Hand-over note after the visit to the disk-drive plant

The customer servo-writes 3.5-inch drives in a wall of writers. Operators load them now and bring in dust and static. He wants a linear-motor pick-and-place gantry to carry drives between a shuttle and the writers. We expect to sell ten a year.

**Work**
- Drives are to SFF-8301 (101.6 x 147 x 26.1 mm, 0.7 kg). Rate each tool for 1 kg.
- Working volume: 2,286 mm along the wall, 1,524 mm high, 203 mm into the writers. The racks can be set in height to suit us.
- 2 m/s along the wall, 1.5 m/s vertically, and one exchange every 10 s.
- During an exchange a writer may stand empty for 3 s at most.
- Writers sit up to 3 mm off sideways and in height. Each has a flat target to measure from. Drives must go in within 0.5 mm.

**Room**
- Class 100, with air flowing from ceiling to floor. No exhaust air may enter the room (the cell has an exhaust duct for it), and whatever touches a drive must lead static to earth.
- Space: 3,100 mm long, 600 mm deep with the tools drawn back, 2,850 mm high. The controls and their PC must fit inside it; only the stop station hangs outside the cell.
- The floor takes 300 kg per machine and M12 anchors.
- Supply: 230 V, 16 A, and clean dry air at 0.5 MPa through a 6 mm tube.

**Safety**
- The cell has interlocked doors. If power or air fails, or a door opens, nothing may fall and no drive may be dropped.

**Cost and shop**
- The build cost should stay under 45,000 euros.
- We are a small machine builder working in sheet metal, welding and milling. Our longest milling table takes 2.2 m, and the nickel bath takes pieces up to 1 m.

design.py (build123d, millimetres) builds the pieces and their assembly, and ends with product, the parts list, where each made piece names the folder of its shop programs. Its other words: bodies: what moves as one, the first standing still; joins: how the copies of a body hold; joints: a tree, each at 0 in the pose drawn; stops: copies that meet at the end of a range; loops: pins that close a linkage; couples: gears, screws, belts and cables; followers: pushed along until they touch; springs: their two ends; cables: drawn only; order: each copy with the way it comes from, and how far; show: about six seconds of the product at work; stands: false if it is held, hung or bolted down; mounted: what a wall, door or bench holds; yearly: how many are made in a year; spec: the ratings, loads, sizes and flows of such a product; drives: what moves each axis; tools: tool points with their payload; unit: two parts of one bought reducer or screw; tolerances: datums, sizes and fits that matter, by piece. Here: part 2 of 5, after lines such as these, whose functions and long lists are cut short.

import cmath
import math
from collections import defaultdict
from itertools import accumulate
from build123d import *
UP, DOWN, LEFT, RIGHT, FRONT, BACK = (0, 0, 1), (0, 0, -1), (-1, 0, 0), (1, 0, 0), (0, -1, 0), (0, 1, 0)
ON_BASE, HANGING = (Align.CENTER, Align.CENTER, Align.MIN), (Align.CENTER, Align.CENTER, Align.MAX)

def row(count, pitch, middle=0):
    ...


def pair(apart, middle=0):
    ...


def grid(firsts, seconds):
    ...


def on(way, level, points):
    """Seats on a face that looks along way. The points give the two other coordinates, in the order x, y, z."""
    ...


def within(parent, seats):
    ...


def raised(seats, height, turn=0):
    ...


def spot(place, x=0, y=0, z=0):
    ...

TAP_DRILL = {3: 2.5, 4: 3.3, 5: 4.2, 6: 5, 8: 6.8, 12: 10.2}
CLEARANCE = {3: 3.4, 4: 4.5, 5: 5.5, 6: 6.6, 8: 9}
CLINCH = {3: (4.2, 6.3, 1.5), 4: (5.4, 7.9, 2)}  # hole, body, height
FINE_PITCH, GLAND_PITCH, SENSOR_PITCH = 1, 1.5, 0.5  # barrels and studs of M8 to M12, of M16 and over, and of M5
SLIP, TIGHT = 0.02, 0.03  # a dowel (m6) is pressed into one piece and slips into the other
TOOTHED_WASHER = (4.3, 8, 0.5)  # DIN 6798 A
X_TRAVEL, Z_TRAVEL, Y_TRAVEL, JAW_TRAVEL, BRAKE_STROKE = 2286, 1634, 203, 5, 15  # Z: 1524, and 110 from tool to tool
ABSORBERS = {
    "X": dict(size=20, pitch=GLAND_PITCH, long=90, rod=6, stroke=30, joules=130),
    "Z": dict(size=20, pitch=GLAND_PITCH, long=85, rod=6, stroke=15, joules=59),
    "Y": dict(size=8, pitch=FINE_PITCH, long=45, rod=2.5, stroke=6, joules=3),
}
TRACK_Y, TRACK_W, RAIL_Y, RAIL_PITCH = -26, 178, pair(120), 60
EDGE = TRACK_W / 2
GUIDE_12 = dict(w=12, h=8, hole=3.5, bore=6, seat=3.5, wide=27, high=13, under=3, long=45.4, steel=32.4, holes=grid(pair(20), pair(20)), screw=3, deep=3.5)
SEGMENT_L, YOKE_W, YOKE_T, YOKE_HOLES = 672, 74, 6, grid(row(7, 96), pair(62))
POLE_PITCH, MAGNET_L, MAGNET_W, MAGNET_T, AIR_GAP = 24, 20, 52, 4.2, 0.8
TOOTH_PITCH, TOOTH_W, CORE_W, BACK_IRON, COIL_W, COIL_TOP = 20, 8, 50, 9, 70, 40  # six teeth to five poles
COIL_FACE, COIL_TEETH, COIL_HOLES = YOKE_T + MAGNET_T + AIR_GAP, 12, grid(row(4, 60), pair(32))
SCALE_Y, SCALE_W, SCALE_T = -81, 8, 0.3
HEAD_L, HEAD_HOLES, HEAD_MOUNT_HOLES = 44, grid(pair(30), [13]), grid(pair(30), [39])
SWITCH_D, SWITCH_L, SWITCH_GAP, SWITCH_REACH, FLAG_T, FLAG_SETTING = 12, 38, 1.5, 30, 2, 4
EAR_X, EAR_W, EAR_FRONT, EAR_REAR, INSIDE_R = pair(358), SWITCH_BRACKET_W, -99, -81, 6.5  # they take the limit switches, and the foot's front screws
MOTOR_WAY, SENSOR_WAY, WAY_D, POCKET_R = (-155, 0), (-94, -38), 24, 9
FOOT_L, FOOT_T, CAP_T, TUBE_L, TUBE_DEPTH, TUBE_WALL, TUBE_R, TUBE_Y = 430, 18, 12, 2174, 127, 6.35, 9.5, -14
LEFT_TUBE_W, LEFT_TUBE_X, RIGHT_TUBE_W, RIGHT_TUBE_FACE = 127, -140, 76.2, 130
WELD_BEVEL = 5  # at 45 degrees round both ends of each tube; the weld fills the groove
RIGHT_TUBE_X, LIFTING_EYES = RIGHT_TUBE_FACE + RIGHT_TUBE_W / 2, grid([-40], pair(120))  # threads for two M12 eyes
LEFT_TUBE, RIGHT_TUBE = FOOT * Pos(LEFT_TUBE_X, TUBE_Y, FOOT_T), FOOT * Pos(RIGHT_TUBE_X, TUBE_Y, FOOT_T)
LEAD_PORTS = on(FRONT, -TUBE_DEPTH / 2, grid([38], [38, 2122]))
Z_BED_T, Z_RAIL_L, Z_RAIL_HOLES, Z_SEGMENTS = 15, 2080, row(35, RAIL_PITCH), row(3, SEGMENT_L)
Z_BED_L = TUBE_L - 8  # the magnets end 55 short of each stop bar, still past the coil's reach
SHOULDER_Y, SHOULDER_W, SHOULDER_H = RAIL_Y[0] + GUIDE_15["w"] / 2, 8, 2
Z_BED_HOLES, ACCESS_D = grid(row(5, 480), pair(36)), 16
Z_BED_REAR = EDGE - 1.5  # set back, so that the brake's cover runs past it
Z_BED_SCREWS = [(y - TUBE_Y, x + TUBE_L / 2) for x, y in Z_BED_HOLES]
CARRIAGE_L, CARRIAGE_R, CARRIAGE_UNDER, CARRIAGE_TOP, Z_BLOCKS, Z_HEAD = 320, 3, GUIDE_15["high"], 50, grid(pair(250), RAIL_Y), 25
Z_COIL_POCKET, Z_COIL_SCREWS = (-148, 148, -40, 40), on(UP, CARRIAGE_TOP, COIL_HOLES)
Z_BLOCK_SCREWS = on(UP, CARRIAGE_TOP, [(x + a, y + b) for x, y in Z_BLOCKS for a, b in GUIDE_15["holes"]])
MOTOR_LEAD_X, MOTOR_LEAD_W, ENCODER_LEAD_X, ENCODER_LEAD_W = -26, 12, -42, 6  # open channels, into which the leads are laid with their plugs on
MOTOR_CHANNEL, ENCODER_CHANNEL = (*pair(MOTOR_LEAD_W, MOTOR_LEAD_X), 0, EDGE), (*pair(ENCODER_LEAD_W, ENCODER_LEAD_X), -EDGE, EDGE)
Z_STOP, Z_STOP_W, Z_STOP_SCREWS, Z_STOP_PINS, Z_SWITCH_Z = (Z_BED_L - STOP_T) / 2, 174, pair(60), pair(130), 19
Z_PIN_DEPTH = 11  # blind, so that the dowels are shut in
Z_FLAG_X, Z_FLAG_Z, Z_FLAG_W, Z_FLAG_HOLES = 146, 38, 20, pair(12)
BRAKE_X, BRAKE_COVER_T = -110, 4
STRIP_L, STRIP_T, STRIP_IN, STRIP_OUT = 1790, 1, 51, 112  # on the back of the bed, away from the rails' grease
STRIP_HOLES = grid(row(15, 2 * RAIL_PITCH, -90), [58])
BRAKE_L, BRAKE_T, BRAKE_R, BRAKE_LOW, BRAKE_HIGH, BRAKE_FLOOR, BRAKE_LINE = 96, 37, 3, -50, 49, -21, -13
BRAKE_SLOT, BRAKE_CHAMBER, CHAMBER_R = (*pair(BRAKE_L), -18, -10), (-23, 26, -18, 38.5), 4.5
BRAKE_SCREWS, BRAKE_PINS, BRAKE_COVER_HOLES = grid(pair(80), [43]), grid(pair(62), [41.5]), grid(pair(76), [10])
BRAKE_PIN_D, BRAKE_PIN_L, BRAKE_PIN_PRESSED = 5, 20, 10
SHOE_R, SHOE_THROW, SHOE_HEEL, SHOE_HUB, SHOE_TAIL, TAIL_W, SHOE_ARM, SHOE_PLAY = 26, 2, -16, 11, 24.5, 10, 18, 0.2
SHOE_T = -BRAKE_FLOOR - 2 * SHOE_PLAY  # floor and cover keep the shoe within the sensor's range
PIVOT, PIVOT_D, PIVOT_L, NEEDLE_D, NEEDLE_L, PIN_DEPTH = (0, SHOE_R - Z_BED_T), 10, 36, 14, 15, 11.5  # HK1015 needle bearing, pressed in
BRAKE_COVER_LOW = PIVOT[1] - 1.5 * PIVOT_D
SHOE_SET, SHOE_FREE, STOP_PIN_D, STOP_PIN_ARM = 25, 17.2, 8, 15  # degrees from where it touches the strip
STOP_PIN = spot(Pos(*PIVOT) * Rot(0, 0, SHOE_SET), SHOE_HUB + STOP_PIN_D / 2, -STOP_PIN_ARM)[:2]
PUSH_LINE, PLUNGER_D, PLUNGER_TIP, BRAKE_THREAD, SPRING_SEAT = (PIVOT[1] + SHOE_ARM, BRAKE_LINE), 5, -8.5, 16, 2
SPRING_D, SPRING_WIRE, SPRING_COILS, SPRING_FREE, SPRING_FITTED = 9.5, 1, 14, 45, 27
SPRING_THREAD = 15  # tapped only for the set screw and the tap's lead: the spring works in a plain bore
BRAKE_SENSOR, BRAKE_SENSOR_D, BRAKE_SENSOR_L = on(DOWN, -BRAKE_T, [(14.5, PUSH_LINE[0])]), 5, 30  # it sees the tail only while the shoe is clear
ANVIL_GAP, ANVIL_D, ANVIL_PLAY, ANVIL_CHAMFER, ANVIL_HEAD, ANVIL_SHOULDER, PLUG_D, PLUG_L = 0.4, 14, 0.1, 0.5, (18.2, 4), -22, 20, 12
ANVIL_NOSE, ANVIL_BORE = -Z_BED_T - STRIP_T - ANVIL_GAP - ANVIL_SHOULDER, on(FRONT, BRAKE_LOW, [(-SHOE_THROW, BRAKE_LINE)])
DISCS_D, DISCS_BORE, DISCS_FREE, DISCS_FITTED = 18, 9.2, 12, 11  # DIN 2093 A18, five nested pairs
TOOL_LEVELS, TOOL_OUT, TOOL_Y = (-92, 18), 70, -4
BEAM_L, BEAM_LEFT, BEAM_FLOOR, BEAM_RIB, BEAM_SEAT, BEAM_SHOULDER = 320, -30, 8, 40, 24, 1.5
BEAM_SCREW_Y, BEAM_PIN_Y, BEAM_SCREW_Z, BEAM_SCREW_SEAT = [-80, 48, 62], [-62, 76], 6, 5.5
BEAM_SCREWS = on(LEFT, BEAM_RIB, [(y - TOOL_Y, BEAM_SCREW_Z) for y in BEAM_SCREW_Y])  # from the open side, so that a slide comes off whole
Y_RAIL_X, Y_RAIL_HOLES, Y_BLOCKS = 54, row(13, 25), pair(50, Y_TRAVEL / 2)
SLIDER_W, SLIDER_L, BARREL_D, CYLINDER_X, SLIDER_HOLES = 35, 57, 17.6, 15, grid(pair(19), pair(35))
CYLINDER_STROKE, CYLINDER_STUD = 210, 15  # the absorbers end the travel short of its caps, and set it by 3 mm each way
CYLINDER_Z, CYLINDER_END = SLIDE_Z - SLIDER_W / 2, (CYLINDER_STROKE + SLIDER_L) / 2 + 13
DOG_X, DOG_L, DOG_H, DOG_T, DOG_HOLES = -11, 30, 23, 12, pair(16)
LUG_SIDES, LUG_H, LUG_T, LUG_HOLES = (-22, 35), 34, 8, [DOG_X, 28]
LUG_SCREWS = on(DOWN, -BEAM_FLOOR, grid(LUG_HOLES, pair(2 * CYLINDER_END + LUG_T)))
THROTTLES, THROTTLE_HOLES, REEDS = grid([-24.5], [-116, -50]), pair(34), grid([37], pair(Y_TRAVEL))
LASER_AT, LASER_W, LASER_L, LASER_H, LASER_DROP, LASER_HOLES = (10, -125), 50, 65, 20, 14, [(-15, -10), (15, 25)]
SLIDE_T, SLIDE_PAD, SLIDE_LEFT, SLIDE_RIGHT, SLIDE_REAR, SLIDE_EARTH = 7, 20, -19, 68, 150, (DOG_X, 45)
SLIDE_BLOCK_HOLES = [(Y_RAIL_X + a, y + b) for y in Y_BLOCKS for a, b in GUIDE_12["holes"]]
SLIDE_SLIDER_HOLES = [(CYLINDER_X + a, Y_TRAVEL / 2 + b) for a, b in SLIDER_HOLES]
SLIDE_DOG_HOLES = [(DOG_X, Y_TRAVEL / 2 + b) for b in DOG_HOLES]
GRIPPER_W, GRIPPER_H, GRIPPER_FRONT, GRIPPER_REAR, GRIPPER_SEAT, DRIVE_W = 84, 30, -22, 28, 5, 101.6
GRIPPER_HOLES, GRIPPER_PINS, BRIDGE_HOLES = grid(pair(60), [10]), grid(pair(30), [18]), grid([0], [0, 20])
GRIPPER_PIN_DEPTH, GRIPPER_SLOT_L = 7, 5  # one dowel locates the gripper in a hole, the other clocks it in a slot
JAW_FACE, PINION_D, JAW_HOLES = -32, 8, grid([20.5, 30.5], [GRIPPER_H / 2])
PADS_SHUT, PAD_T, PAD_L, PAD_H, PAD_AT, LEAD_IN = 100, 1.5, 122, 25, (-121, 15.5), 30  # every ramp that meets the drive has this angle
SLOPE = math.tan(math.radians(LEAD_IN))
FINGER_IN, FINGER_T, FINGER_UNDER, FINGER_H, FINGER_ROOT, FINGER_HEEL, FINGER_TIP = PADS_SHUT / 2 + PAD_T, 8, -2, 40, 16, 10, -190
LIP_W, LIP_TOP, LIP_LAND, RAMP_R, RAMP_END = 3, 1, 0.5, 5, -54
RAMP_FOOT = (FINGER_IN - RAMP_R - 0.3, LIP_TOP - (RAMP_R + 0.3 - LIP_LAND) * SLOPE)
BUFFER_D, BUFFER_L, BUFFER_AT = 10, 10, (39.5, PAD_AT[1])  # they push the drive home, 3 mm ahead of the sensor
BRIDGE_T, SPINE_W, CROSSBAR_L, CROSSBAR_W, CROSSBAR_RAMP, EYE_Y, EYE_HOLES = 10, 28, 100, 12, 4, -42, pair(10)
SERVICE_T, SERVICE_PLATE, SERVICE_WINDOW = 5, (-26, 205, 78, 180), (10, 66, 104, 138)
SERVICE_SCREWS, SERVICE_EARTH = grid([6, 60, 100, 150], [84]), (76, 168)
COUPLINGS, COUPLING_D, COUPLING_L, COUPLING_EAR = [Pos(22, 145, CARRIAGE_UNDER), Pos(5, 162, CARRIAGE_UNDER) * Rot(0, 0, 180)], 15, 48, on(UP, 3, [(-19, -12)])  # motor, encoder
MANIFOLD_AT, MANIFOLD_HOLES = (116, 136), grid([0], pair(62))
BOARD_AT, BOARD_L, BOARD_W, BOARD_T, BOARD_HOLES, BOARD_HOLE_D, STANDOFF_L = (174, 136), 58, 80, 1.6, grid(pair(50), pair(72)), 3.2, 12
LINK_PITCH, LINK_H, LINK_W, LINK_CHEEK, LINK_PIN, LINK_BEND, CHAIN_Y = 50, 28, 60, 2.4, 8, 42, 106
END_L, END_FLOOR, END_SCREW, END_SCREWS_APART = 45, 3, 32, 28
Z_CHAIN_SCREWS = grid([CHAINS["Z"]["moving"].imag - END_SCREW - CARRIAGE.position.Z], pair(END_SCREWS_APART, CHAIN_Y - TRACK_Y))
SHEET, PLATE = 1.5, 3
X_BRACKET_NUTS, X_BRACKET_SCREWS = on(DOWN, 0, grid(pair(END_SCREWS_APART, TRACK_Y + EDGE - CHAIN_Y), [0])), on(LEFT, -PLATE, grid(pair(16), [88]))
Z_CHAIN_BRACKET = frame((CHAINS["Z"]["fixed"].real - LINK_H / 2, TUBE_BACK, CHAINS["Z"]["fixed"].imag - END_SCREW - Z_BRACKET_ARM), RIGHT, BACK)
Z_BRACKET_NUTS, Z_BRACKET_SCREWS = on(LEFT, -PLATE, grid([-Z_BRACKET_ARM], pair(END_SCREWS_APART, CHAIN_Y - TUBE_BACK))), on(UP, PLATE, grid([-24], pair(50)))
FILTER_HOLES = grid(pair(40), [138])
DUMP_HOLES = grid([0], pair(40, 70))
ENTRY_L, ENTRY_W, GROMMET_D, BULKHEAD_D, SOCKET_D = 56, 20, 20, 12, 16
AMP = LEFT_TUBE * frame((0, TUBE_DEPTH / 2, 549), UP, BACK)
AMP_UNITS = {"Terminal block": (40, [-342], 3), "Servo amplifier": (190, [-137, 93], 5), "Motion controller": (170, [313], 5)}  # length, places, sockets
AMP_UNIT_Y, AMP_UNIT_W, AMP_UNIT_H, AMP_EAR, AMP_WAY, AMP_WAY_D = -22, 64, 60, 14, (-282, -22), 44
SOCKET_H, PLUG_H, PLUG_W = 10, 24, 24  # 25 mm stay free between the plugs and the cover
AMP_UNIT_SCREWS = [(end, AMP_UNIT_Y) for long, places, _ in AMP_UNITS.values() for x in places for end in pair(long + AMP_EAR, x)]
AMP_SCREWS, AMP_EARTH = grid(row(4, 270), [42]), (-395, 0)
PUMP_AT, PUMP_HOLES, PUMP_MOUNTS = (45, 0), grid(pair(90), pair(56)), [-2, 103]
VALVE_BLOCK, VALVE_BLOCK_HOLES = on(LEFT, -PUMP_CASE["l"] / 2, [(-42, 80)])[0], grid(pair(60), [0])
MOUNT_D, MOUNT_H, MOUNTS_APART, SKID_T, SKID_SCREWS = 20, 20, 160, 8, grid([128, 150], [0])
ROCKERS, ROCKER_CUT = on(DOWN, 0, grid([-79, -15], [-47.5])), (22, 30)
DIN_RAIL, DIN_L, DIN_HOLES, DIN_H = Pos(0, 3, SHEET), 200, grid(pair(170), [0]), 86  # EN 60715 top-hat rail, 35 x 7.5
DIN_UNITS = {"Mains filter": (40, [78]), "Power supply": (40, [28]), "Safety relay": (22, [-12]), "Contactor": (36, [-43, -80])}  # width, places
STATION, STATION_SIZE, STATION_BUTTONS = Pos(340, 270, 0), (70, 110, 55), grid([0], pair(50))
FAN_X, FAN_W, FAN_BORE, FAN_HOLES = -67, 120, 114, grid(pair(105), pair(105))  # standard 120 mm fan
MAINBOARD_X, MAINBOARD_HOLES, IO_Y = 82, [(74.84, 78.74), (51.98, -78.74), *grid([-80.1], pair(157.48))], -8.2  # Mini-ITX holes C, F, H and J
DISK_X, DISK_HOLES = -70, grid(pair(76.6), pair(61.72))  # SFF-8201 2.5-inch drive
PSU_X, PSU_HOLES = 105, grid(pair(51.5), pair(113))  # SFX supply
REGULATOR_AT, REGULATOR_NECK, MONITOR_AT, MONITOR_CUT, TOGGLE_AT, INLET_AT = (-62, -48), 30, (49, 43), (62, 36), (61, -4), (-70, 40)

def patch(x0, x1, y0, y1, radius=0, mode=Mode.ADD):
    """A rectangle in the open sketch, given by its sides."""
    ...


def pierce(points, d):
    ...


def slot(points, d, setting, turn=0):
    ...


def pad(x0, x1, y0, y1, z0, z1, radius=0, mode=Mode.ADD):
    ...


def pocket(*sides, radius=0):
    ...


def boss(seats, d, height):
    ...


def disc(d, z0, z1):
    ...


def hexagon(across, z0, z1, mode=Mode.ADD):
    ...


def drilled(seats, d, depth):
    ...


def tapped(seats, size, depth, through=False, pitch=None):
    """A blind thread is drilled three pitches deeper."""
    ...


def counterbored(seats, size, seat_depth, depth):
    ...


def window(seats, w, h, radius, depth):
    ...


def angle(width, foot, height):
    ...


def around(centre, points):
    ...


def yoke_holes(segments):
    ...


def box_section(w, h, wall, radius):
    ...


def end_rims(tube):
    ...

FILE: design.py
def make_left_tube():
    """Also the duct for the switch leads, and the amplifiers' heat sink."""
    with BuildPart() as tube:
        with BuildSketch():
            box_section(LEFT_TUBE_W, TUBE_DEPTH, TUBE_WALL, TUBE_R)
        extrude(amount=TUBE_L)
        chamfer(end_rims(tube.part), WELD_BEVEL)
        drilled(LEAD_PORTS, GROMMET_D, TUBE_WALL)
        box = LEFT_TUBE.inverse() * AMP
        drilled(within(box, on(UP, 0, [AMP_WAY])), AMP_WAY_D, TUBE_WALL)
        tapped(within(box, on(UP, 0, [*AMP_SCREWS, *AMP_UNIT_SCREWS, AMP_EARTH])), 4, TUBE_WALL, through=True)
        tapped(within(LEFT_TUBE.inverse() * Z_CHAIN_BRACKET, raised(Z_BRACKET_SCREWS, -PLATE)), 4, TUBE_WALL, through=True)
    return tube.part


def make_right_tube():
    with BuildPart() as tube:
        with BuildSketch():
            box_section(RIGHT_TUBE_W, TUBE_DEPTH, TUBE_WALL, TUBE_R)
        extrude(amount=TUBE_L)
        chamfer(end_rims(tube.part), WELD_BEVEL)
        drilled(on(LEFT, -RIGHT_TUBE_W / 2, Z_BED_SCREWS), CLEARANCE[8], TUBE_WALL)
        drilled(on(RIGHT, RIGHT_TUBE_W / 2, Z_BED_SCREWS), ACCESS_D, TUBE_WALL)
    return tube.part


def make_column_cap():
    with BuildPart() as cap:
        with BuildSketch():
            RectangleRounded(FOOT_L, TRACK_W, 3)
        extrude(amount=CAP_T)
        tapped(on(UP, CAP_T, LIFTING_EYES), 12, CAP_T, through=True)
    return cap.part


def make_x_chain_bracket():
    with BuildPart() as bracket:
        angle(54, 73, 96)
        drilled(X_BRACKET_NUTS, CLINCH[4][0], PLATE)
        drilled(X_BRACKET_SCREWS, CLEARANCE[4], PLATE)
    return bracket.part


def make_z_chain_bracket():
    with BuildPart() as bracket:
        angle(76, 35, 111)
        drilled(Z_BRACKET_NUTS, CLINCH[4][0], PLATE)
        drilled(Z_BRACKET_SCREWS, CLEARANCE[4], PLATE)
    return bracket.part


# ---------------------------------------------------------------- Z axis and brake

def z_track_holes():
    return grid(Z_RAIL_HOLES, RAIL_Y) + yoke_holes(Z_SEGMENTS) + STRIP_HOLES


def make_z_bed():
    with BuildPart() as bed:
        with BuildSketch():
            patch(*pair(Z_BED_L), -EDGE, Z_BED_REAR)
        extrude(amount=-Z_BED_T)
        pad(*pair(Z_RAIL_L), SHOULDER_Y, SHOULDER_Y + SHOULDER_W, 0, SHOULDER_H)
        tapped(on(UP, 0, z_track_holes()), 4, Z_BED_T, through=True)
        tapped(on(UP, 0, Z_BED_HOLES + grid(pair(2 * Z_STOP), Z_STOP_SCREWS)), 8, Z_BED_T, through=True)
        drilled(on(UP, 0, grid(pair(2 * Z_STOP), Z_STOP_PINS)), 6, Z_PIN_DEPTH)
    return bed.part


def beam_holes(across):
    return grid([level + BEAM_SCREW_Z for level in TOOL_LEVELS], across)


def make_z_carriage():
    with BuildPart() as carriage:
        with BuildSketch(Plane.XY.offset(CARRIAGE_UNDER)):
            RectangleRounded(CARRIAGE_L, TRACK_W, CARRIAGE_R)
        extrude(amount=CARRIAGE_TOP - CARRIAGE_UNDER)
        pocket(*Z_COIL_POCKET, CARRIAGE_UNDER, COIL_TOP, radius=POCKET_R)
        counterbored(Z_BLOCK_SCREWS, 4, 6, CARRIAGE_TOP)
        counterbored(Z_COIL_SCREWS, 5, 5.5, CARRIAGE_TOP)
        tapped(on(UP, CARRIAGE_TOP, beam_holes(BEAM_SCREW_Y)), 5, 13)
        drilled(on(UP, CARRIAGE_TOP, beam_holes(BEAM_PIN_Y)), 4, 8)
        tapped(on(BACK, EDGE, around((BRAKE_X, 0), BRAKE_SCREWS)), 5, 16)
        drilled(on(BACK, EDGE, around((BRAKE_X, 0), BRAKE_PINS)), BRAKE_PIN_D, BRAKE_PIN_PRESSED)
        tapped(on(DOWN, CARRIAGE_UNDER, SERVICE_SCREWS), 4, 9)
        pocket(*MOTOR_CHANNEL, CARRIAGE_UNDER, COIL_TOP)
        pocket(*ENCODER_CHANNEL, CARRIAGE_TOP - ENCODER_LEAD_W, CARRIAGE_TOP)
        tapped(on(FRONT, -EDGE, around((Z_HEAD, 0), HEAD_MOUNT_HOLES)), 4, 9)
        tapped(on(FRONT, -EDGE, [(x + a, Z_FLAG_Z) for x in pair(2 * Z_FLAG_X) for a in Z_FLAG_HOLES]), 3, 7)
    return carriage.part


def make_service_plate():
    with BuildPart() as plate:
        with BuildSketch():
            patch(*SERVICE_PLATE, 4)
            patch(*SERVICE_WINDOW, 6, mode=Mode.SUBTRACT)
        extrude(amount=SERVICE_T)
        drilled(on(UP, SERVICE_T, SERVICE_SCREWS), CLEARANCE[4], SERVICE_T)
        drilled(on(UP, SERVICE_T, around(BOARD_AT, BOARD_HOLES)), CLINCH[3][0], SERVICE_T)
        tapped(on(UP, SERVICE_T, [*Z_CHAIN_SCREWS, *around(MANIFOLD_AT, MANIFOLD_HOLES), SERVICE_EARTH]), 4, SERVICE_T, through=True)
        tapped(on(UP, SERVICE_T, [spot(place * COUPLING_EAR[0])[:2] for place in COUPLINGS]), 4, SERVICE_T, through=True)
    return plate.part


def make_carriage_board():
    with BuildPart() as board:
        with BuildSketch():
            Rectangle(BOARD_L, BOARD_W)
            pierce(BOARD_HOLES, BOARD_HOLE_D)
        extrude(amount=BOARD_T)
    return board.part


def make_brake_strip():
    with BuildPart() as strip:
        with BuildSketch():
            patch(*pair(STRIP_L, BRAKE_X), STRIP_IN, STRIP_OUT, 3)
            pierce(STRIP_HOLES, CLEARANCE[4])
        extrude(amount=STRIP_T)
    return strip.part


def make_brake_body():  # a caliper round the strip's free edge
    with BuildPart() as body:
        pad(*pair(BRAKE_L), BRAKE_LOW, BRAKE_HIGH, -BRAKE_T, 0, BRAKE_R)
        pocket(*BRAKE_SLOT, BRAKE_FLOOR, 0)
        pocket(*BRAKE_CHAMBER, BRAKE_FLOOR, 0, radius=CHAMBER_R)
        drilled(on(UP, 0, BRAKE_SCREWS), CLEARANCE[5], BRAKE_T)
        drilled(on(UP, 0, BRAKE_PINS), BRAKE_PIN_D + SLIP, BRAKE_PIN_L - BRAKE_PIN_PRESSED - BRAKE_COVER_T + 1)
        tapped(on(UP, 0, BRAKE_COVER_HOLES), 4, 8)
        drilled(on(UP, BRAKE_FLOOR, [PIVOT]), PIVOT_D - TIGHT, PIN_DEPTH)
        drilled(on(UP, BRAKE_FLOOR, [STOP_PIN]), STOP_PIN_D, PIN_DEPTH)
        tapped(BRAKE_SENSOR, BRAKE_SENSOR_D, BRAKE_T + BRAKE_FLOOR, through=True)
        tapped(on(LEFT, -BRAKE_L / 2, [PUSH_LINE]), BRAKE_THREAD, BRAKE_L / 2, through=True)
        tapped(on(RIGHT, BRAKE_L / 2, [PUSH_LINE]), 12, SPRING_THREAD, through=True)
        drilled(on(RIGHT, BRAKE_L / 2, [PUSH_LINE]), TAP_DRILL[12], BRAKE_L / 2)
        tapped(ANVIL_BORE, PLUG_D, PLUG_L + 4, through=True)
        drilled(ANVIL_BORE, PLUG_D - GLAND_PITCH, ANVIL_SHOULDER - BRAKE_LOW)
        drilled(ANVIL_BORE, ANVIL_D, -BRAKE_LOW)
        with Locations(*raised(ANVIL_BORE, BRAKE_LOW - ANVIL_SHOULDER)):
            Cone(ANVIL_D / 2, ANVIL_D / 2 + ANVIL_CHAMFER, ANVIL_CHAMFER, align=HANGING, mode=Mode.SUBTRACT)
    return body.part


def make_brake_shoe():  # its strut leans 4.4 degrees, inside the friction angle of oiled steel
    with BuildPart() as shoe:
        with BuildSketch() as outline:
            patch(SHOE_HEEL, SHOE_HUB, -SHOE_R - 1, SHOE_HUB)
            with Locations((-SHOE_THROW, 0)):
                Circle(SHOE_R, mode=Mode.INTERSECT)
            patch(SHOE_HUB - TAIL_W, SHOE_HUB, 0, SHOE_TAIL)
            hollow = outline.vertices().sort_by_distance((SHOE_HUB - TAIL_W, SHOE_HUB, 0))[0]
            fillet([corner for corner in outline.vertices() if corner != hollow], 3)
            fillet(outline.vertices().sort_by_distance(hollow)[0], CHAMBER_R)
        extrude(amount=SHOE_T)
        drilled(on(UP, SHOE_T, [(0, 0)]), NEEDLE_D - TIGHT, SHOE_T)
        drilled(on(RIGHT, SHOE_HUB, [(SHOE_ARM, BRAKE_LINE - BRAKE_FLOOR - SHOE_PLAY)]), SPRING_D + 0.5, SPRING_SEAT)
    return shoe.part


def make_brake_anvil():
    with BuildPart() as anvil:
        with BuildSketch(Plane.XZ) as section:
            patch(0, ANVIL_HEAD[0] / 2, -ANVIL_HEAD[1], 0)
            patch(0, (ANVIL_D - ANVIL_PLAY) / 2, 0, ANVIL_NOSE)
            fillet(section.vertices().sort_by_distance((ANVIL_D / 2, 0, 0))[0], ANVIL_CHAMFER)
        revolve(axis=Axis.Z)
        chamfer(anvil.edges().sort_by(Axis.Z)[-1], ANVIL_CHAMFER)
    return anvil.part


def make_brake_spring():
    with BuildPart() as spring:
        disc(SPRING_D, 0, SPRING_FITTED)
        Hole(SPRING_D / 2 - SPRING_WIRE)
    return spring.part


def make_brake_cover():  # it lies between the caliper and the carriage, and bears the pivot's other end
    with BuildPart() as lid:
        with BuildSketch():
            patch(*pair(BRAKE_L), BRAKE_COVER_LOW, BRAKE_HIGH, BRAKE_R)
            for holes, size in ((BRAKE_COVER_HOLES, 4), (BRAKE_SCREWS, 5), (BRAKE_PINS, BRAKE_PIN_D)):
                pierce(holes, CLEARANCE[size])
        extrude(amount=BRAKE_COVER_T)
        drilled(on(UP, BRAKE_COVER_T, [PIVOT]), PIVOT_D + SLIP, BRAKE_COVER_T)
    return lid.part


# ---------------------------------------------------------------- Y slides and end effectors

def make_y_beam():
    with BuildPart() as beam:
        with BuildSketch(Plane.XZ):
            patch(BEAM_LEFT, TOOL_OUT, -BEAM_FLOOR, 0)
            patch(BEAM_RIB, TOOL_OUT, 0, BEAM_SEAT)
            patch(Y_RAIL_X + GUIDE_12["w"] / 2, TOOL_OUT, BEAM_SEAT, BEAM_SEAT + BEAM_SHOULDER)
        extrude(amount=BEAM_L / 2, both=True)
        tapped(on(UP, BEAM_SEAT, grid([Y_RAIL_X], Y_RAIL_HOLES)), 3, 8)
        tapped(on(UP, 0, REEDS + [(x, y + b) for x, y in THROTTLES for b in THROTTLE_HOLES]), 3, BEAM_FLOOR, through=True)
        tapped(on(UP, 0, around(LASER_AT, LASER_HOLES)), 4, BEAM_FLOOR, through=True)  # used on the lower beam only
        counterbored(LUG_SCREWS, 4, 4.5, BEAM_FLOOR)
        counterbored(BEAM_SCREWS, 5, BEAM_SCREW_SEAT, TOOL_OUT)
        drilled(on(RIGHT, TOOL_OUT, [(y - TOOL_Y, BEAM_SCREW_Z) for y in BEAM_PIN_Y]), 4 + SLIP, 8)
    return beam.part


def make_cylinder_lug():
    with BuildPart() as lug:
        with BuildSketch() as outline:
            patch(*LUG_SIDES, 0, LUG_H)
            fillet(outline.vertices().group_by(Axis.Y)[-1], 3)
        extrude(amount=LUG_T)
        drilled(on(UP, LUG_T, [(CYLINDER_X, CYLINDER_Z)]), 10.5, LUG_T)  # the play lets the barrel line up with the rail
        tapped(on(UP, LUG_T, [(DOG_X, CYLINDER_Z)]), ABSORBERS["Y"]["size"], LUG_T, through=True)
        tapped(on(FRONT, 0, grid(LUG_HOLES, [LUG_T / 2])), 4, 10)
    return lug.part


def make_stop_dog():  # it hangs under the slide and meets an absorber at each end
    with BuildPart() as dog:
        pad(*pair(DOG_L), -DOG_H, 0, 0, DOG_T, 1)
        tapped(on(BACK, 0, grid(DOG_HOLES, [DOG_T / 2])), 4, 11)
    return dog.part


def make_y_slide():
    with BuildPart() as slide:
        with BuildSketch() as outline:
            patch(SLIDE_LEFT, SLIDE_RIGHT, GRIPPER_FRONT, SLIDE_REAR)
            patch(*pair(GRIPPER_W), GRIPPER_FRONT, GRIPPER_REAR)
            fillet(outline.vertices().sort_by_distance((SLIDE_LEFT, GRIPPER_REAR, 0))[0], INSIDE_R)
            fillet(outline.vertices().group_by(Axis.Y)[-1], 3)
        extrude(amount=SLIDE_T)
        pad(*pair(GRIPPER_W), GRIPPER_FRONT, GRIPPER_REAR, SLIDE_T, SLIDE_PAD)
        drilled(on(UP, SLIDE_T, SLIDE_BLOCK_HOLES), CLEARANCE[3], SLIDE_T)
        drilled(on(UP, SLIDE_T, SLIDE_SLIDER_HOLES + SLIDE_DOG_HOLES), CLEARANCE[4], SLIDE_T)
        tapped(on(UP, SLIDE_T, [SLIDE_EARTH]), 4, SLIDE_T, through=True)
        tapped(on(UP, SLIDE_PAD, GRIPPER_HOLES), 4, 12)
        drilled(on(UP, SLIDE_PAD, GRIPPER_PINS), 4, 8)
    return slide.part


def finger_outline(inner, lead_in):
    heel, outer = JAW_FACE - FINGER_HEEL, FINGER_IN + FINGER_T
    with BuildSketch(Plane.XY.offset(FINGER_UNDER), mode=Mode.PRIVATE) as outline:
        patch(FINGER_ROOT, outer, heel, JAW_FACE)
        patch(inner, outer, FINGER_TIP, heel)
        fillet(outline.vertices().sort_by_distance((inner, heel, 0))[0], INSIDE_R)
        chamfer(outline.vertices().sort_by_distance((inner, FINGER_TIP, 0))[0], lead_in)
    return outline.sketch


def make_right_finger():
    """The lip reaches under the drive, so that it can't drop; its ramp scoops up one that lies low."""
    x, z = RAMP_FOOT
    with BuildPart() as finger:
        extrude(finger_outline(FINGER_IN, 4), amount=FINGER_H - FINGER_UNDER)
        extrude(finger_outline(FINGER_IN - LIP_W, 4 + LIP_W), amount=LIP_TOP - FINGER_UNDER)
        with BuildSketch(Plane.XZ.offset(-RAMP_END)):
            Polygon((x, z), (x + RAMP_R, z + RAMP_R * SLOPE), (x, z + RAMP_R * SLOPE), align=None)
        extrude(amount=RAMP_END - FINGER_TIP, mode=Mode.SUBTRACT)
        with Locations((x, RAMP_END, z)):
            Cone(0, RAMP_R, RAMP_R * SLOPE, align=ON_BASE, mode=Mode.SUBTRACT)
        drilled(on(BACK, JAW_FACE, JAW_HOLES), CLEARANCE[4], FINGER_HEEL)
        tapped(on(BACK, JAW_FACE, [BUFFER_AT]), 4, FINGER_HEEL, through=True)
    return finger.part


def make_left_finger():
    right = make_right_finger()
    with BuildPart() as finger:
        mirror(right, about=Plane.YZ)
    return finger.part


def make_finger_pad():
    """Skived at both ends."""
    with BuildPart() as grip:
        with BuildSketch(Plane.XZ):
            Trapezoid(PAD_L, PAD_T, LEAD_IN, align=(Align.CENTER, Align.MIN))
        extrude(amount=PAD_H / 2, both=True)
    return grip.part


def make_gripper_bridge():
    """Lies over the drive, and carries the sensor that sees it."""
    with BuildPart() as bridge:
        with BuildSketch() as outline:
            patch(*pair(SPINE_W), FINGER_TIP, GRIPPER_REAR, 2)
            patch(*pair(CROSSBAR_L), FINGER_TIP, FINGER_TIP + CROSSBAR_W, 2)
            fillet([outline.vertices().sort_by_distance((x, FINGER_TIP + CROSSBAR_W, 0))[0] for x in pair(SPINE_W)], INSIDE_R)
        extrude(amount=BRIDGE_T)
        with BuildSketch(Plane.YZ):
            Polygon((FINGER_TIP, 0), (FINGER_TIP + CROSSBAR_RAMP / SLOPE, 0), (FINGER_TIP, CROSSBAR_RAMP), align=None)
        extrude(amount=CROSSBAR_L / 2, both=True, mode=Mode.SUBTRACT)
        counterbored(on(UP, BRIDGE_T, BRIDGE_HOLES), 4, 4.5, BRIDGE_T)
        counterbored(on(UP, BRIDGE_T, grid(EYE_HOLES, [EYE_Y])), 3, 4.5, BRIDGE_T)
    return bridge.part


def make_laser_mount():
    with BuildPart() as mount:
        with BuildSketch():
            patch(-22, 22, -17, 32, 4)
        extrude(amount=LASER_DROP)
        drilled(on(UP, LASER_DROP, LASER_HOLES), CLEARANCE[4], LASER_DROP)
    return mount.part


# ---------------------------------------------------------------- standard parts

def make_screw(standard, size, length):
    with BuildPart() as screw:
        disc(size, -length, 0)
        chamfer(screw.edges().sort_by(Axis.Z)[0], min(0.12 * size, 0.6))
        if standard == "ISO4762":
            head, key = {3: (5.5, 2.5), 4: (7, 3), 5: (8.5, 4), 6: (10, 5), 8: (13, 6)}[size]
            disc(head, 0, size)
            chamfer(screw.edges().sort_by(Axis.Z)[-1], size / 12)
            hexagon(key, 0.45 * size, size, Mode.SUBTRACT)
        elif standard == "ISO7380":
            head, key = {3: (5.7, 2), 4: (7.6, 2.5), 5: (9.5, 3), 6: (10.5, 4)}[size]
            disc(head, 0, 0.15 * size)
            with Locations((0, 0, 0.15 * size)):
                Cone(head / 2, head / 4, 0.4 * size, align=ON_BASE)
            hexagon(key, 0.2 * size, size, Mode.SUBTRACT)
        else:
            hexagon(size / 2, -0.4 * size, 0, Mode.SUBTRACT)
    return screw.part


def make_nut(size, across, height):
    with BuildPart() as nut:
        hexagon(across, 0, height)
        Hole(size / 2)
    return nut.part


def make_ring(bore, outside, height):
    with BuildPart() as ring:
        disc(outside, 0, height)
        Hole(bore / 2)
    return ring.part


def make_dowel(d, length):
    with BuildPart() as dowel:
        disc(d, 0, length)
        chamfer(dowel.edges().filter_by(GeomType.CIRCLE), d / 10)
    return dowel.part


def make_clinch_nut(size):
    shank, outside, height = CLINCH[size]
    with BuildPart() as nut:
        disc(outside, 0, height)
        disc(shank, -0.9, 0)
        Hole(size / 2)
    return nut.part


def make_stepped(*steps, bore=0):
    """A round fitting from its steps: diameter, from, to."""
    with BuildPart() as fitting:
        for step in steps:
            disc(*step)
        if bore:
            Hole(bore / 2)
    return fitting.part


def make_bumper(d, length, stud, stud_length):
    with BuildPart() as bumper:
        disc(d, 0, length)
        fillet(bumper.edges().sort_by(Axis.Z)[-1], d / 5)
        disc(stud, -stud_length, 0)
    return bumper.part


def make_absorber(size, long, rod, stroke, **_):
    """z = 0 is its nose, which is also its positive stop."""
    with BuildPart() as body:
        disc(size, -long, 0)
        chamfer(body.edges().filter_by(GeomType.CIRCLE), size / 20)
        for side in (-1, 1):
            pocket(*pair(size / 10, side * size / 2), *pair(size), -0.3 * size, 0)
        drilled([Location()], rod + 0.06, 3)
        drilled([Pos(0, 0, -3)], rod + 2, stroke + 3)
    return body.part


def make_absorber_rod(rod, stroke, **_):
    return make_stepped((rod, -3, stroke), (rod + 1.94, -6, -3))


def make_disc_springs():
    """Drawn as its envelope, as fitted."""
    return make_ring(DISCS_BORE, DISCS_D, DISCS_FITTED)


def make_rubber_mount():
    with BuildPart() as mount:
        disc(MOUNT_D, 0, MOUNT_H)
        disc(6, -7, 0)
        drilled(on(UP, MOUNT_H, [(0, 0)]), 6, 8)
    return mount.part


def make_blanking_plug():
    with BuildPart() as plug:
        disc(ACCESS_D + 4, 0, 1.5)
        disc(ACCESS_D, -TUBE_WALL, 0)
        disc(ACCESS_D + 0.7, -TUBE_WALL - 1.5, -TUBE_WALL)
        chamfer(plug.edges().sort_by(Axis.Z)[0], 0.7)
        drilled([Location()], ACCESS_D - 2, TUBE_WALL + 1.5)
    return plug.part


def make_grommet(wall):
    return make_stepped((GROMMET_D + 2, -wall - 2, -wall), (GROMMET_D, -wall, 0), (GROMMET_D + 5, 0, 2), bore=14)


def make_cable_entry():
    with BuildPart() as entry:
        pad(*pair(ENTRY_L), *pair(ENTRY_W), -SHEET, 0, 6)
        for z in (-SHEET - 2, 0):
            pad(*pair(ENTRY_L + 4), *pair(ENTRY_W + 4), z, z + 2, 8)
        pocket(*pair(ENTRY_L - 6), *pair(ENTRY_W - 6), -5, 5, radius=3)
    return entry.part


def make_mains_inlet():
    with BuildPart() as inlet:
        disc(SOCKET_D, -8, 0)
        hexagon(24, 0, 4)
        disc(22, 4, 20)
        drilled(on(UP, 20, [(0, 0)]), 18, 12)
        boss(on(UP, 8, [(0, 5), (-4.5, -2.5), (4.5, -2.5)]), 2.4, 10)
    return inlet.part


# ---------------------------------------------------------------- bought guides, motors and sensors

def rail_section(guide, play=0, mode=Mode.ADD):
    w, h, groove = guide["w"] / 2 + play, guide["h"], guide["w"] / 10
    side = [(w, 0), (w, 0.4 * h), (w - groove, 0.52 * h), (w - groove, 0.66 * h), (w, 0.78 * h), (w, h + play)]
    Polygon(*side, *[(-y, z) for y, z in reversed(side)], align=None, mode=mode)


def make_rail(guide, length, holes):
    with BuildPart() as rail:
        with BuildSketch(Plane.YZ):
            rail_section(guide)
        extrude(amount=length / 2, both=True)
        chamfer([edge for end in rail.faces().filter_by(Axis.X) for edge in end.edges()], guide["w"] / 40)  # lead-in for the blocks
        seats = on(UP, guide["h"], grid(holes, [0]))
        drilled(seats, guide["bore"], guide["h"] - guide["seat"])
        drilled(seats, guide["hole"], guide["h"])
    return rail.part


def make_block(guide, nipple=0):
    with BuildPart() as block:
        pad(*pair(guide["steel"]), *pair(guide["wide"]), guide["under"], guide["high"])
        pad(*pair(guide["long"]), *pair(guide["wide"] - 1), guide["under"], guide["high"] - 1, 1.5)
        if nipple:
            boss(on(RIGHT, guide["long"] / 2, [(0, guide["high"] - 6)]), 6, nipple)
        with BuildSketch(Plane.YZ):
            rail_section(guide, 0.04)
        extrude(amount=guide["long"], both=True, mode=Mode.SUBTRACT)
        drilled(on(UP, guide["high"], guide["holes"]), guide["screw"], guide["deep"])
    return block.part


def make_magnet_yoke():
    with BuildPart() as yoke:
        with BuildSketch():
            Rectangle(SEGMENT_L - 0.4, YOKE_W)
            pierce(YOKE_HOLES, CLEARANCE[4])
        extrude(amount=YOKE_T)
    return yoke.part


def make_magnet_row():
    with BuildPart() as magnets:
        pad(*pair(SEGMENT_L - 3), *pair(MAGNET_W + 1), YOKE_T, YOKE_T + MAGNET_T - 1)
        with BuildSketch(Plane.XY.offset(YOKE_T)):
            with GridLocations(POLE_PITCH, 0, SEGMENT_L // POLE_PITCH, 1):
                Rectangle(MAGNET_L, MAGNET_W)
        extrude(amount=MAGNET_T)
    return magnets.part


def make_coil_core(threads=True):  # insulated 0.5 mm laminations, stacked across the track and drawn as one block
    with BuildPart() as core:
        with BuildSketch(Plane.XZ):
            patch(*pair(COIL_TEETH * TOOTH_PITCH + 6), COIL_TOP - BACK_IRON, COIL_TOP)
            for x in row(COIL_TEETH, TOOTH_PITCH):
                patch(*pair(TOOTH_W, x), COIL_FACE, COIL_TOP)
        extrude(amount=CORE_W / 2, both=True)
        if threads:
            drilled(on(UP, COIL_TOP, COIL_HOLES), 5, 7.5)
    return core.part


def make_coil_windings():
    with BuildPart() as windings:
        with BuildSketch(Plane.XY.offset(COIL_FACE)):
            with GridLocations(TOOTH_PITCH, 0, COIL_TEETH, 1):
                RectangleRounded(TOOTH_PITCH, CORE_W + 12, 6)
                Rectangle(TOOTH_W, CORE_W, mode=Mode.SUBTRACT)
        extrude(amount=COIL_TOP - BACK_IRON - COIL_FACE)
    return windings.part


def make_coil_potting():
    potted = [make_coil_core(threads=False), make_coil_windings()]
    with BuildPart() as potting:
        pad(*pair(COIL_TEETH * TOOTH_PITCH + 26), *pair(COIL_W), COIL_FACE, COIL_TOP, 3)
        for inside in potted:
            add(inside, mode=Mode.SUBTRACT)
    return potting.part

def make_scale(travel):
    with BuildPart() as tape:
        Box(travel + HEAD_L + 10, SCALE_W, SCALE_T, align=ON_BASE)
    return tape.part


def make_read_head():
    with BuildPart() as head:
        pad(*pair(HEAD_L), -EDGE, 2 * SCALE_Y + EDGE, SCALE_T + AIR_GAP, 23, 1)
        drilled(on(FRONT, -EDGE, HEAD_HOLES), 3, 7)
    return head.part


def make_limit_switch():
    return make_stepped((SWITCH_D, 0, SWITCH_L))


def make_switch_plug():
    with BuildPart() as plug:
        disc(16, -8, 22)
        fillet(plug.edges().sort_by(Axis.Z)[-1], 3)
        with Locations(*on(RIGHT, 0, [(0, 13)])):
            Cone(6, 4, 30, align=ON_BASE)
        drilled(on(DOWN, -8, [(0, 0)]), SWITCH_D, 8)
    return plug.part


def make_laser_sensor():
    with BuildPart() as laser:
        pad(*pair(LASER_W), *pair(LASER_L), 0, LASER_H, 3)
        window(on(FRONT, -LASER_L / 2, grid(pair(22), [LASER_H / 2])), 16, 12, 2, 1)
        drilled(on(UP, LASER_H, LASER_HOLES), CLEARANCE[4], LASER_H)
    return laser.part


def make_drive_sensor():
    with BuildPart() as eye:
        pad(-10, 10, -7, 7, -15, 0, 1)
        drilled(on(FRONT, -7, grid(pair(8), [-10])), 5, 0.6)
        drilled(on(UP, 0, grid(EYE_HOLES, [0])), 3, 6)
    return eye.part


def make_reed_switch():
    with BuildPart() as reed:
        with BuildSketch():
            Rectangle(5.6, 24)
            slot([(0, 0)], 3.2, 8, turn=90)  # it sets the switch point
        extrude(amount=6)
    return reed.part


def make_coupling():
    """A plug and a socket, mated, in a holder with one ear."""
    x, y = spot(COUPLING_EAR[0])[:2]
    with BuildPart() as coupling:
        boss(on(RIGHT, -COUPLING_L / 2, [(0, COUPLING_D / 2 + 1)]), COUPLING_D, COUPLING_L)
        pad(*pair(10, x), y - 5, 5, 0, 3, 1)
        drilled(COUPLING_EAR, CLEARANCE[4], 3)
    return coupling.part


# ---------------------------------------------------------------- bought energy chain

def link_cheek(at, toward, z, pin):
    """One side plate's rounded end, with its pin or its eye."""
    with BuildSketch(Plane.XY.offset(z), mode=Mode.PRIVATE) as cheek:
        with Locations((at, 0)):
            Circle(LINK_H / 2)
        patch(*sorted((at, toward)), *pair(LINK_H))
        if not pin:
            pierce([(at, 0)], LINK_PIN + 0.2)
    extrude(cheek.sketch, amount=LINK_CHEEK)
    if pin:
        boss([Pos(at, 0, z)], LINK_PIN, LINK_W / 2 - z)


def make_chain_link():
    """x runs toward the moving end, and +y is the outside of the loop."""
    inner = LINK_W / 2 - 5
    with BuildPart() as link:
        link_cheek(0, LINK_PITCH / 2, LINK_W / 2 - LINK_CHEEK, pin=False)
        link_cheek(LINK_PITCH, LINK_PITCH / 2, inner, pin=True)
        pad(15, LINK_PITCH - 15, *pair(LINK_H), inner - 1, LINK_W / 2)
        pad(1, LINK_PITCH - 1, LINK_H / 2 - 2.5, LINK_H / 2, 0, inner - 0.3)
        pad(6, LINK_PITCH - 6, -LINK_H / 2, 2.5 - LINK_H / 2, 0, inner - 0.3)
        mirror(about=Plane.XY)
    return link.part


def end_screws(side):
    return on(FRONT, LINK_H / 2 - END_FLOOR, grid([side * END_SCREW], pair(END_SCREWS_APART)))


def make_chain_end(side):
    """side -1 is the fixed end, with pins; side 1 the pivoting moving end, with eyes."""
    inner = LINK_W / 2 - 5
    with BuildPart() as end:
        link_cheek(0, side * 20, inner if side < 0 else LINK_W / 2 - LINK_CHEEK, pin=side < 0)
        pad(*sorted((side * 16, side * END_L)), *pair(LINK_H), inner, LINK_W / 2)
        pad(*sorted((side * 16, side * END_L)), LINK_H / 2 - END_FLOOR, LINK_H / 2, 0, inner)
        mirror(about=Plane.XY)
        drilled(end_screws(side), CLEARANCE[4], END_FLOOR)
    return end.part


# ---------------------------------------------------------------- bought pneumatics

def make_y_cylinder():
    """Magnetically coupled and rodless."""
    stop = (CYLINDER_STROKE + SLIDER_L) / 2
    return make_stepped((10, *pair(2 * (CYLINDER_END + CYLINDER_STUD))), (BARREL_D, -stop, stop), (22, stop, CYLINDER_END), (22, -CYLINDER_END, -stop))


def make_y_slider():
    with BuildPart() as slider:
        with BuildSketch(Plane.XZ):
            RectangleRounded(SLIDER_W, SLIDER_W, 2)
            pierce([(0, 0)], BARREL_D + 0.1)
        extrude(amount=SLIDER_L / 2, both=True)
        drilled(on(UP, SLIDER_W / 2, SLIDER_HOLES), 4, 6.5)
    return slider.part


def make_gripper_body():
    with BuildPart() as body:
        pad(*pair(GRIPPER_W), GRIPPER_FRONT, GRIPPER_REAR, 0, GRIPPER_H, 2)
        pocket(*pair(68 + 2 * JAW_TRAVEL), GRIPPER_FRONT, GRIPPER_FRONT + 5, *pair(12.1, GRIPPER_H / 2))
        pocket(*pair(68 + 2 * JAW_TRAVEL), GRIPPER_FRONT + 4.95, GRIPPER_FRONT + 13.05, *pair(20.1, GRIPPER_H / 2))
        pad(-16, 16, GRIPPER_FRONT, GRIPPER_FRONT + 4.95, 0, GRIPPER_H)
        drilled(on(FRONT, GRIPPER_FRONT + 13, [(0, GRIPPER_H / 2)]), 4.05, 5.05)
        counterbored(on(UP, GRIPPER_H, GRIPPER_HOLES), 4, GRIPPER_SEAT, GRIPPER_H)
        drilled(on(DOWN, 0, GRIPPER_PINS[:1]), 4 + SLIP, GRIPPER_PIN_DEPTH)
        with BuildSketch():
            with Locations(GRIPPER_PINS[1]):
                SlotOverall(GRIPPER_SLOT_L, 4 + SLIP)
        extrude(amount=GRIPPER_PIN_DEPTH, mode=Mode.SUBTRACT)
        drilled(on(UP, GRIPPER_H, BRIDGE_HOLES), 4, 8)
        boss(on(BACK, GRIPPER_REAR, [(-28, 12)]), 8, 10)
    return body.part


def make_gripper_jaw():
    """z = 0 is the middle of its T-slot. The two jaws' racks lie over and under the pinion."""
    with BuildPart() as jaw:
        pad(16, 39, JAW_FACE, GRIPPER_FRONT - 0.3, -10, 10)
        pad(16, 34, JAW_FACE, GRIPPER_FRONT + 5, -6, 6)
        pad(16, 34, GRIPPER_FRONT + 5, GRIPPER_FRONT + 13, -10, 10)
        pad(-12, 16, GRIPPER_FRONT + 5, GRIPPER_FRONT + 13, PINION_D / 2, 10)
        drilled(on(FRONT, JAW_FACE, [(x, 0) for x, _ in JAW_HOLES]), 4, 8)
    return jaw.part


def make_gripper_pinion():
    return make_stepped((PINION_D - 0.1, -4, 4), (4, -9, -4))


def make_flow_control():
    with BuildPart() as valve:
        pad(-5, 5, -21, 21, 0, 3, 2)
        pad(-5, 5, -13, 13, 3, 20, 2)
        disc(12, 20, 32)
        drilled(on(UP, 3, grid([0], THROTTLE_HOLES)), CLEARANCE[3], 3)
    return valve.part


def make_brake_cylinder():
    """z = 0 is the shoulder that seats on the brake body; the plunger points to -z."""
    with BuildPart() as cylinder:
        disc(BRAKE_THREAD, -24, 0)
        hexagon(19, 0, 6)
        disc(10, 6, 16)
        drilled(on(DOWN, -24, [(0, 0)]), PLUNGER_D + 0.06, 3)
        drilled(on(DOWN, -21, [(0, 0)]), 10, 4 + BRAKE_STROKE)
    return cylinder.part


def make_brake_plunger():
    ball = PLUNGER_D / 2 - BRAKE_L / 2 - PLUNGER_TIP
    with BuildPart() as plunger:
        with Locations((0, 0, ball)):
            Sphere(PLUNGER_D / 2)
        disc(PLUNGER_D, ball, BRAKE_STROKE - 21)
        disc(9.94, BRAKE_STROKE - 21, BRAKE_STROKE - 17)
    return plunger.part


def make_dump_valve():
    """In the frame of the filter's bracket, on its other face."""
    with BuildPart() as valve:
        pad(-PLATE - 36, -PLATE, -15, 15, 40, 100, 3)
        pad(-PLATE - 32, -PLATE - 4, -11, 11, 100, 126, 2)
        boss(on(DOWN, 40, [(-PLATE - 18, 0)]), 14, 17)
        boss(on(LEFT, -PLATE - 18, [(0, 30)]), 12, 22)  # elbow for the exhaust hose
        drilled(on(RIGHT, -PLATE, DUMP_HOLES), 4, 9)
    return valve.part


def make_valve_manifold():
    with BuildPart() as manifold:
        pad(-22, 22, -36, 36, 0, 11, 2)
        for y in row(5, 10.5):
            pad(-20, 20, *pair(10, y), 11, 28, 1)
        drilled(on(UP, 11, MANIFOLD_HOLES), CLEARANCE[4], 11)
    return manifold.part


def make_gauge(case):
    with BuildPart() as gauge:
        disc(case + 9, 0, 13)
        fillet(gauge.edges().sort_by(Axis.Z)[-1], 2)
        disc(case, -22, 0)
        disc(10, -36, -22)
        drilled(on(UP, 13, [(0, 0)]), case + 2, 4)
        disc(2, 9, 11)
    return gauge.part


def make_gauge_dial(case):
    with BuildPart() as dial:
        disc(case + 2, 9, 10)
        with BuildSketch(Plane.XY.offset(10)):
            with PolarLocations(0.42 * case, 11, -45, 270, endpoint=True):
                Rectangle(case / 9, 0.8)
        extrude(amount=-0.4, mode=Mode.SUBTRACT)
        Hole(1.5)
    return dial.part


def make_gauge_needle(case):
    with BuildPart() as needle:
        with BuildSketch(Plane.XY.offset(10)):
            Polygon((-5, -1.2), (0.4 * case, -0.4), (0.4 * case, 0.4), (-5, 1.2), align=None, rotation=225)
            Circle(2.5)
            pierce([(0, 0)], 2)
        extrude(amount=1)
    return needle.part


def make_gauge_ring(case):
    return make_ring(case, case + 9, 6)


def make_regulator():
    with BuildPart() as regulator:
        pad(-20, 20, -20, 20, -45, 0, 4)
        disc(REGULATOR_NECK, 0, 11)
        disc(REGULATOR_NECK - 1, 11, 32)
        fillet(regulator.edges().sort_by(Axis.Z)[-1], 2)
    return regulator.part


def make_pressure_monitor():
    w, h = MONITOR_CUT
    with BuildPart() as monitor:
        pad(*pair(w + 8), *pair(h + 8), 0, 6, 3)
        pad(*pair(w), *pair(h), -30, 0, 1)
        pad(*pair(w + 1.2), -5, 5, -PLATE - 2, -PLATE)
        pocket(-26, 26, -4, 15, 5, 6, radius=1)
        boss(on(UP, 6, grid(row(3, 18), [-13])), 8, 1.5)
    return monitor.part


def make_toggle_valve():
    with BuildPart() as valve:
        pad(-9, 9, -9, 9, -30, 0, 2)
        disc(BULKHEAD_D, 0, 11)
        disc(5, 11, 26)
    return valve.part


def make_air_filter():
    """In the frame of its bracket: one head on two bowls."""
    with BuildPart() as unit:
        for y in pair(44):
            boss(on(DOWN, 122, [(20, y)]), 38, 85)
        fillet(unit.edges().group_by(Axis.Z)[0], 12)
        boss(on(DOWN, 37, grid([20], pair(44))), 9, 12)
        pad(0, 40, -45, 45, 122, 152, 3)
        drilled(on(LEFT, 0, FILTER_HOLES), 4, 9)
    return unit.part


def make_vacuum_pump():
    with BuildPart() as pump:
        pad(-55, 55, -35, 35, 0, 8, 4)
        pad(-52, -8, -32, 32, 8, 96, 6)
        boss(on(RIGHT, -8, [(0, 36)]), 54, 62)
        drilled(on(DOWN, 0, PUMP_HOLES), 4, 7.5)
    return pump.part


def make_vacuum_valves():
    with BuildPart() as block:
        pad(-40, 40, -34, 34, 0, 12, 3)
        for x in row(3, 25):
            pad(*pair(19, x), -30, 30, 12, 28, 2)
        boss(on(UP, 28, grid(row(3, 25), pair(36))), 11, 10)
        drilled(on(DOWN, 0, VALVE_BLOCK_HOLES), 4, 8)
    return block.part


# ---------------------------------------------------------------- bought electrics

def make_book_unit(name):
    """A unit in the amplifier box, with an ear at each end. Each socket on its top holds a keyed plug, whose lead leaves sideways."""
    long, _, sockets = AMP_UNITS[name]
    with BuildPart() as unit:
        pad(*pair(long + 2 * AMP_EAR), *pair(AMP_UNIT_W), 0, 3, 2)
        pad(*pair(long), *pair(AMP_UNIT_W), 3, AMP_UNIT_H, 2)
        for x in row(sockets, long / sockets):
            pad(*pair(0.7 * long / sockets, x), -7, 7, AMP_UNIT_H, AMP_UNIT_H + SOCKET_H)
            pad(*pair(0.8 * long / sockets, x), *pair(PLUG_W), AMP_UNIT_H + SOCKET_H, AMP_UNIT_H + SOCKET_H + PLUG_H, 2)
        drilled(on(UP, 3, grid(pair(long + AMP_EAR), [0])), CLEARANCE[4], 3)
    return unit.part


def make_din_rail():
    with BuildPart() as rail:
        with BuildSketch(Plane.YZ):
            patch(-13.5, 13.5, 0, 7.5)
            patch(-17.5, 17.5, 6.5, 7.5)
            patch(-12.5, 12.5, 1, 7.5, mode=Mode.SUBTRACT)
        extrude(amount=DIN_L / 2, both=True)
        drilled(on(UP, 1, DIN_HOLES), CLEARANCE[4], 1)
    return rail.part


def make_din_unit(name, depth):
    wide = DIN_UNITS[name][0]
    with BuildPart() as unit:
        with BuildSketch(Plane.YZ):
            patch(*pair(DIN_H), 4.5, depth - 15)
            patch(-22, 22, 4.5, depth)
            patch(-17.5, 17.5, 6.5, 7.5, mode=Mode.SUBTRACT)
            patch(-17, 17, 4.5, 7.5, mode=Mode.SUBTRACT)
        extrude(amount=wide / 2, both=True)
        drilled(on(UP, depth - 15, grid(pair(wide / 2), pair(66))), 6, 4)
    return unit.part


def make_rocker_switch():
    w, h = ROCKER_CUT
    with BuildPart() as switch:
        pad(*pair(w), *pair(h), -28, 0)
        pad(*pair(w + 3), *pair(h + 3), 0, 2, 1)
        pad(-5, 5, *pair(h + 1.2), -SHEET - 2, -SHEET)
        for x, y in grid(pair(11), pair(16)):
            pad(*pair(6.3, x), *pair(0.8, y), -36, -28)
        with BuildSketch(Plane.YZ):
            Polygon((-12, 2), (12, 2), (12, 6.5), (-12, 3), align=None)
        extrude(amount=8, both=True)
    return switch.part


def make_stop_station():
    w, long, high = STATION_SIZE
    with BuildPart() as station:
        pad(*pair(w), *pair(long), 0, high, 6)
        boss(on(FRONT, -long / 2, [(0, high / 2)]), 18, 20)
        drilled(on(UP, high, STATION_BUTTONS), SOCKET_D, 12)
    return station.part


def make_mainboard():
    with BuildPart() as board:
        pad(-85, 85, -85, 85, 0, BOARD_T)
        pad(58, 85, *pair(140, IO_Y), BOARD_T, 36)
        pad(-68, -60, -66, 66, BOARD_T, 32)
        pad(-40, 30, -35, 35, BOARD_T, 10)
        for y in row(8, 9.5):
            pad(-40, 30, *pair(2, y), 10, 42)
        drilled(on(UP, BOARD_T, MAINBOARD_HOLES), 3.2, BOARD_T)
    return board.part


def make_pc_supply():
    with BuildPart() as supply:
        pad(*pair(63.5), *pair(125), 0, 100, 2)
        window(on(DOWN, 0, [(0, -30)]), 20, 28, 3, 4)
        drilled(on(DOWN, 0, PSU_HOLES), 3, 6)
    return supply.part


def make_pc_disk():
    with BuildPart() as disk:
        pad(-50, 50, -35, 35, 0, 9.5, 2)
        drilled(on(DOWN, 0, DISK_HOLES), 3, 5.5)
    return disk.part


def make_fan():
    with BuildPart() as fan:
        with BuildSketch():
            RectangleRounded(FAN_W, FAN_W, 5)
            pierce([(0, 0)], FAN_BORE)
            pierce(FAN_HOLES, 4)
            Circle(21)
        extrude(amount=25)
        with PolarLocations(38, 7):
            with Locations(Pos(0, 0, 12.5) * Rot(35, 0, 0)):
                Box(39, 24, 1.2)
    return fan.part


def make_fan_filter():
    with BuildPart() as guard:
        pad(*pair(FAN_W + 4), *pair(FAN_W + 4), 0, 6, 4)
        pocket(*pair(100), *pair(100), 4, 6, radius=14)
        window(on(UP, 4, grid([0], row(15, 6))), 84, 3.5, 0, 4)
        drilled(on(UP, 6, FAN_HOLES), CLEARANCE[4], 6)
    return guard.part


# ---------------------------------------------------------------- how the energy chains lie

def chain_pins(chain, bends):
    """Each pin, with the heading of the link that leaves it."""
    headings = [chain["heading"] - turned for turned in accumulate(bends)]
    pins = accumulate((cmath.rect(LINK_PITCH, math.radians(heading)) for heading in headings), initial=chain["fixed"])
    return list(zip(pins, [*headings, chain["heading"] - 180]))


def chain_bends(chain, travel):
    """The bend at each pin: a straight run, the loop, and a straight run that ends on the moving pin."""
    goal, bend = chain["moving"] + chain["way"] * travel, 30 + max(chain["curl"] * travel, 0)

    def bends(start, end):
        return [bend * max(min(k + 1, end) - max(k, start), 0) for k in range(chain["links"])]

    def tip(start, end):
        return chain_pins(chain, bends(start, end))[-1][0]

    ahead = ((goal - chain["fixed"]) / cmath.rect(LINK_PITCH, math.radians(chain["heading"]))).real
    start, end = pair(180 / bend, (chain["links"] + ahead) / 2)
    for _ in range(20):
        here = tip(start, end)
        a, b, miss = (tip(start + 1e-4, end) - here) / 1e-4, (tip(start, end + 1e-4) - here) / 1e-4, goal - here
        start, end = start + (miss / b).imag / (a / b).imag, end + (miss / a).imag / (b / a).imag
    return bends(start, end)


def link_place(pin, heading):
    return Pos(pin.real, CHAIN_Y, pin.imag) * Rot(90, 0, heading)


# ---------------------------------------------------------------- every copy's place, in the order of assembly

PLACES, BODIES, JOINS, ROD_JOINTS, ROD_FOLLOWERS = defaultdict(list), defaultdict(list), [], [], []


def put(body, piece, places, way=None, travel=40, join=None, **more):
    """Places copies on a body and gives their steps. Without a way, each comes in along its own z. join: its kind, and the mate, or a mate for each copy."""
    steps = defaultdict(list)
    for k, place in enumerate(places):
        PLACES[piece].append(place)
        BODIES[body].append(last(piece))
        steps[way or tuple(round(c) for c in Plane(place).z_dir)].append(last(piece))
        if join:
            JOINS.append([last(piece), join[1] if isinstance(join[1], str) else join[1][k], join[0]])
    return [{"put": names, **(more or {"from": side, "travel": travel})} for side, names in steps.items()]


def last(piece, count=0):
    names = [f"{piece}-{k + 1}" for k in range(len(PLACES[piece]))]
    return names[-count:] if count else names[-1]


def unit(*steps):
    """The parts of a bought unit go in together."""
    return [{**steps[0][0], "put": [name for part in steps for step in part for name in step["put"]]}]


def group(name, steps, way, travel):
    return [{"group": name, "steps": steps}, {"put": [f"@{name}"], "from": way, "travel": travel}]


def earth_point(body, fastener, seats):
    return put(body, "Toothed washer", seats) + put(body, fastener, raised(seats, TOOTHED_WASHER[2]))


def earth_stud(body, sheet, seats):
    return put(body, "Earth stud", seats, join=("press", sheet)) + earth_point(body, "Earth nut", raised(seats, SHEET))


def slide_joint(name, parent, child, place, axis, low, high, **more):
    return {"name": name, "type": "slide", "on": parent, "moves": child, "at": place, "axis": axis, "range": [low, high], **more}


def absorber(axis, body, nose, striker, pushed=0):
    """A shock absorber, whose own spring holds its rod out until the striker comes."""
    kind, piece = ABSORBERS[axis], f"{axis} absorber"
    name = f"{piece} {len(PLACES[piece]) + 1}"
    steps = unit(put(body, piece, [nose], travel=kind["long"] + 5), put(name, f"{piece} rod", raised([nose], -pushed)))
    ROD_JOINTS.append(slide_joint(name, body, name, spot(nose), [-round(c) for c in Plane(nose).z_dir], -pushed, kind["stroke"] - pushed))
    ROD_FOLLOWERS.append({"joint": name, "between": [last(f"{piece} rod"), striker], "toward": -1})
    return steps
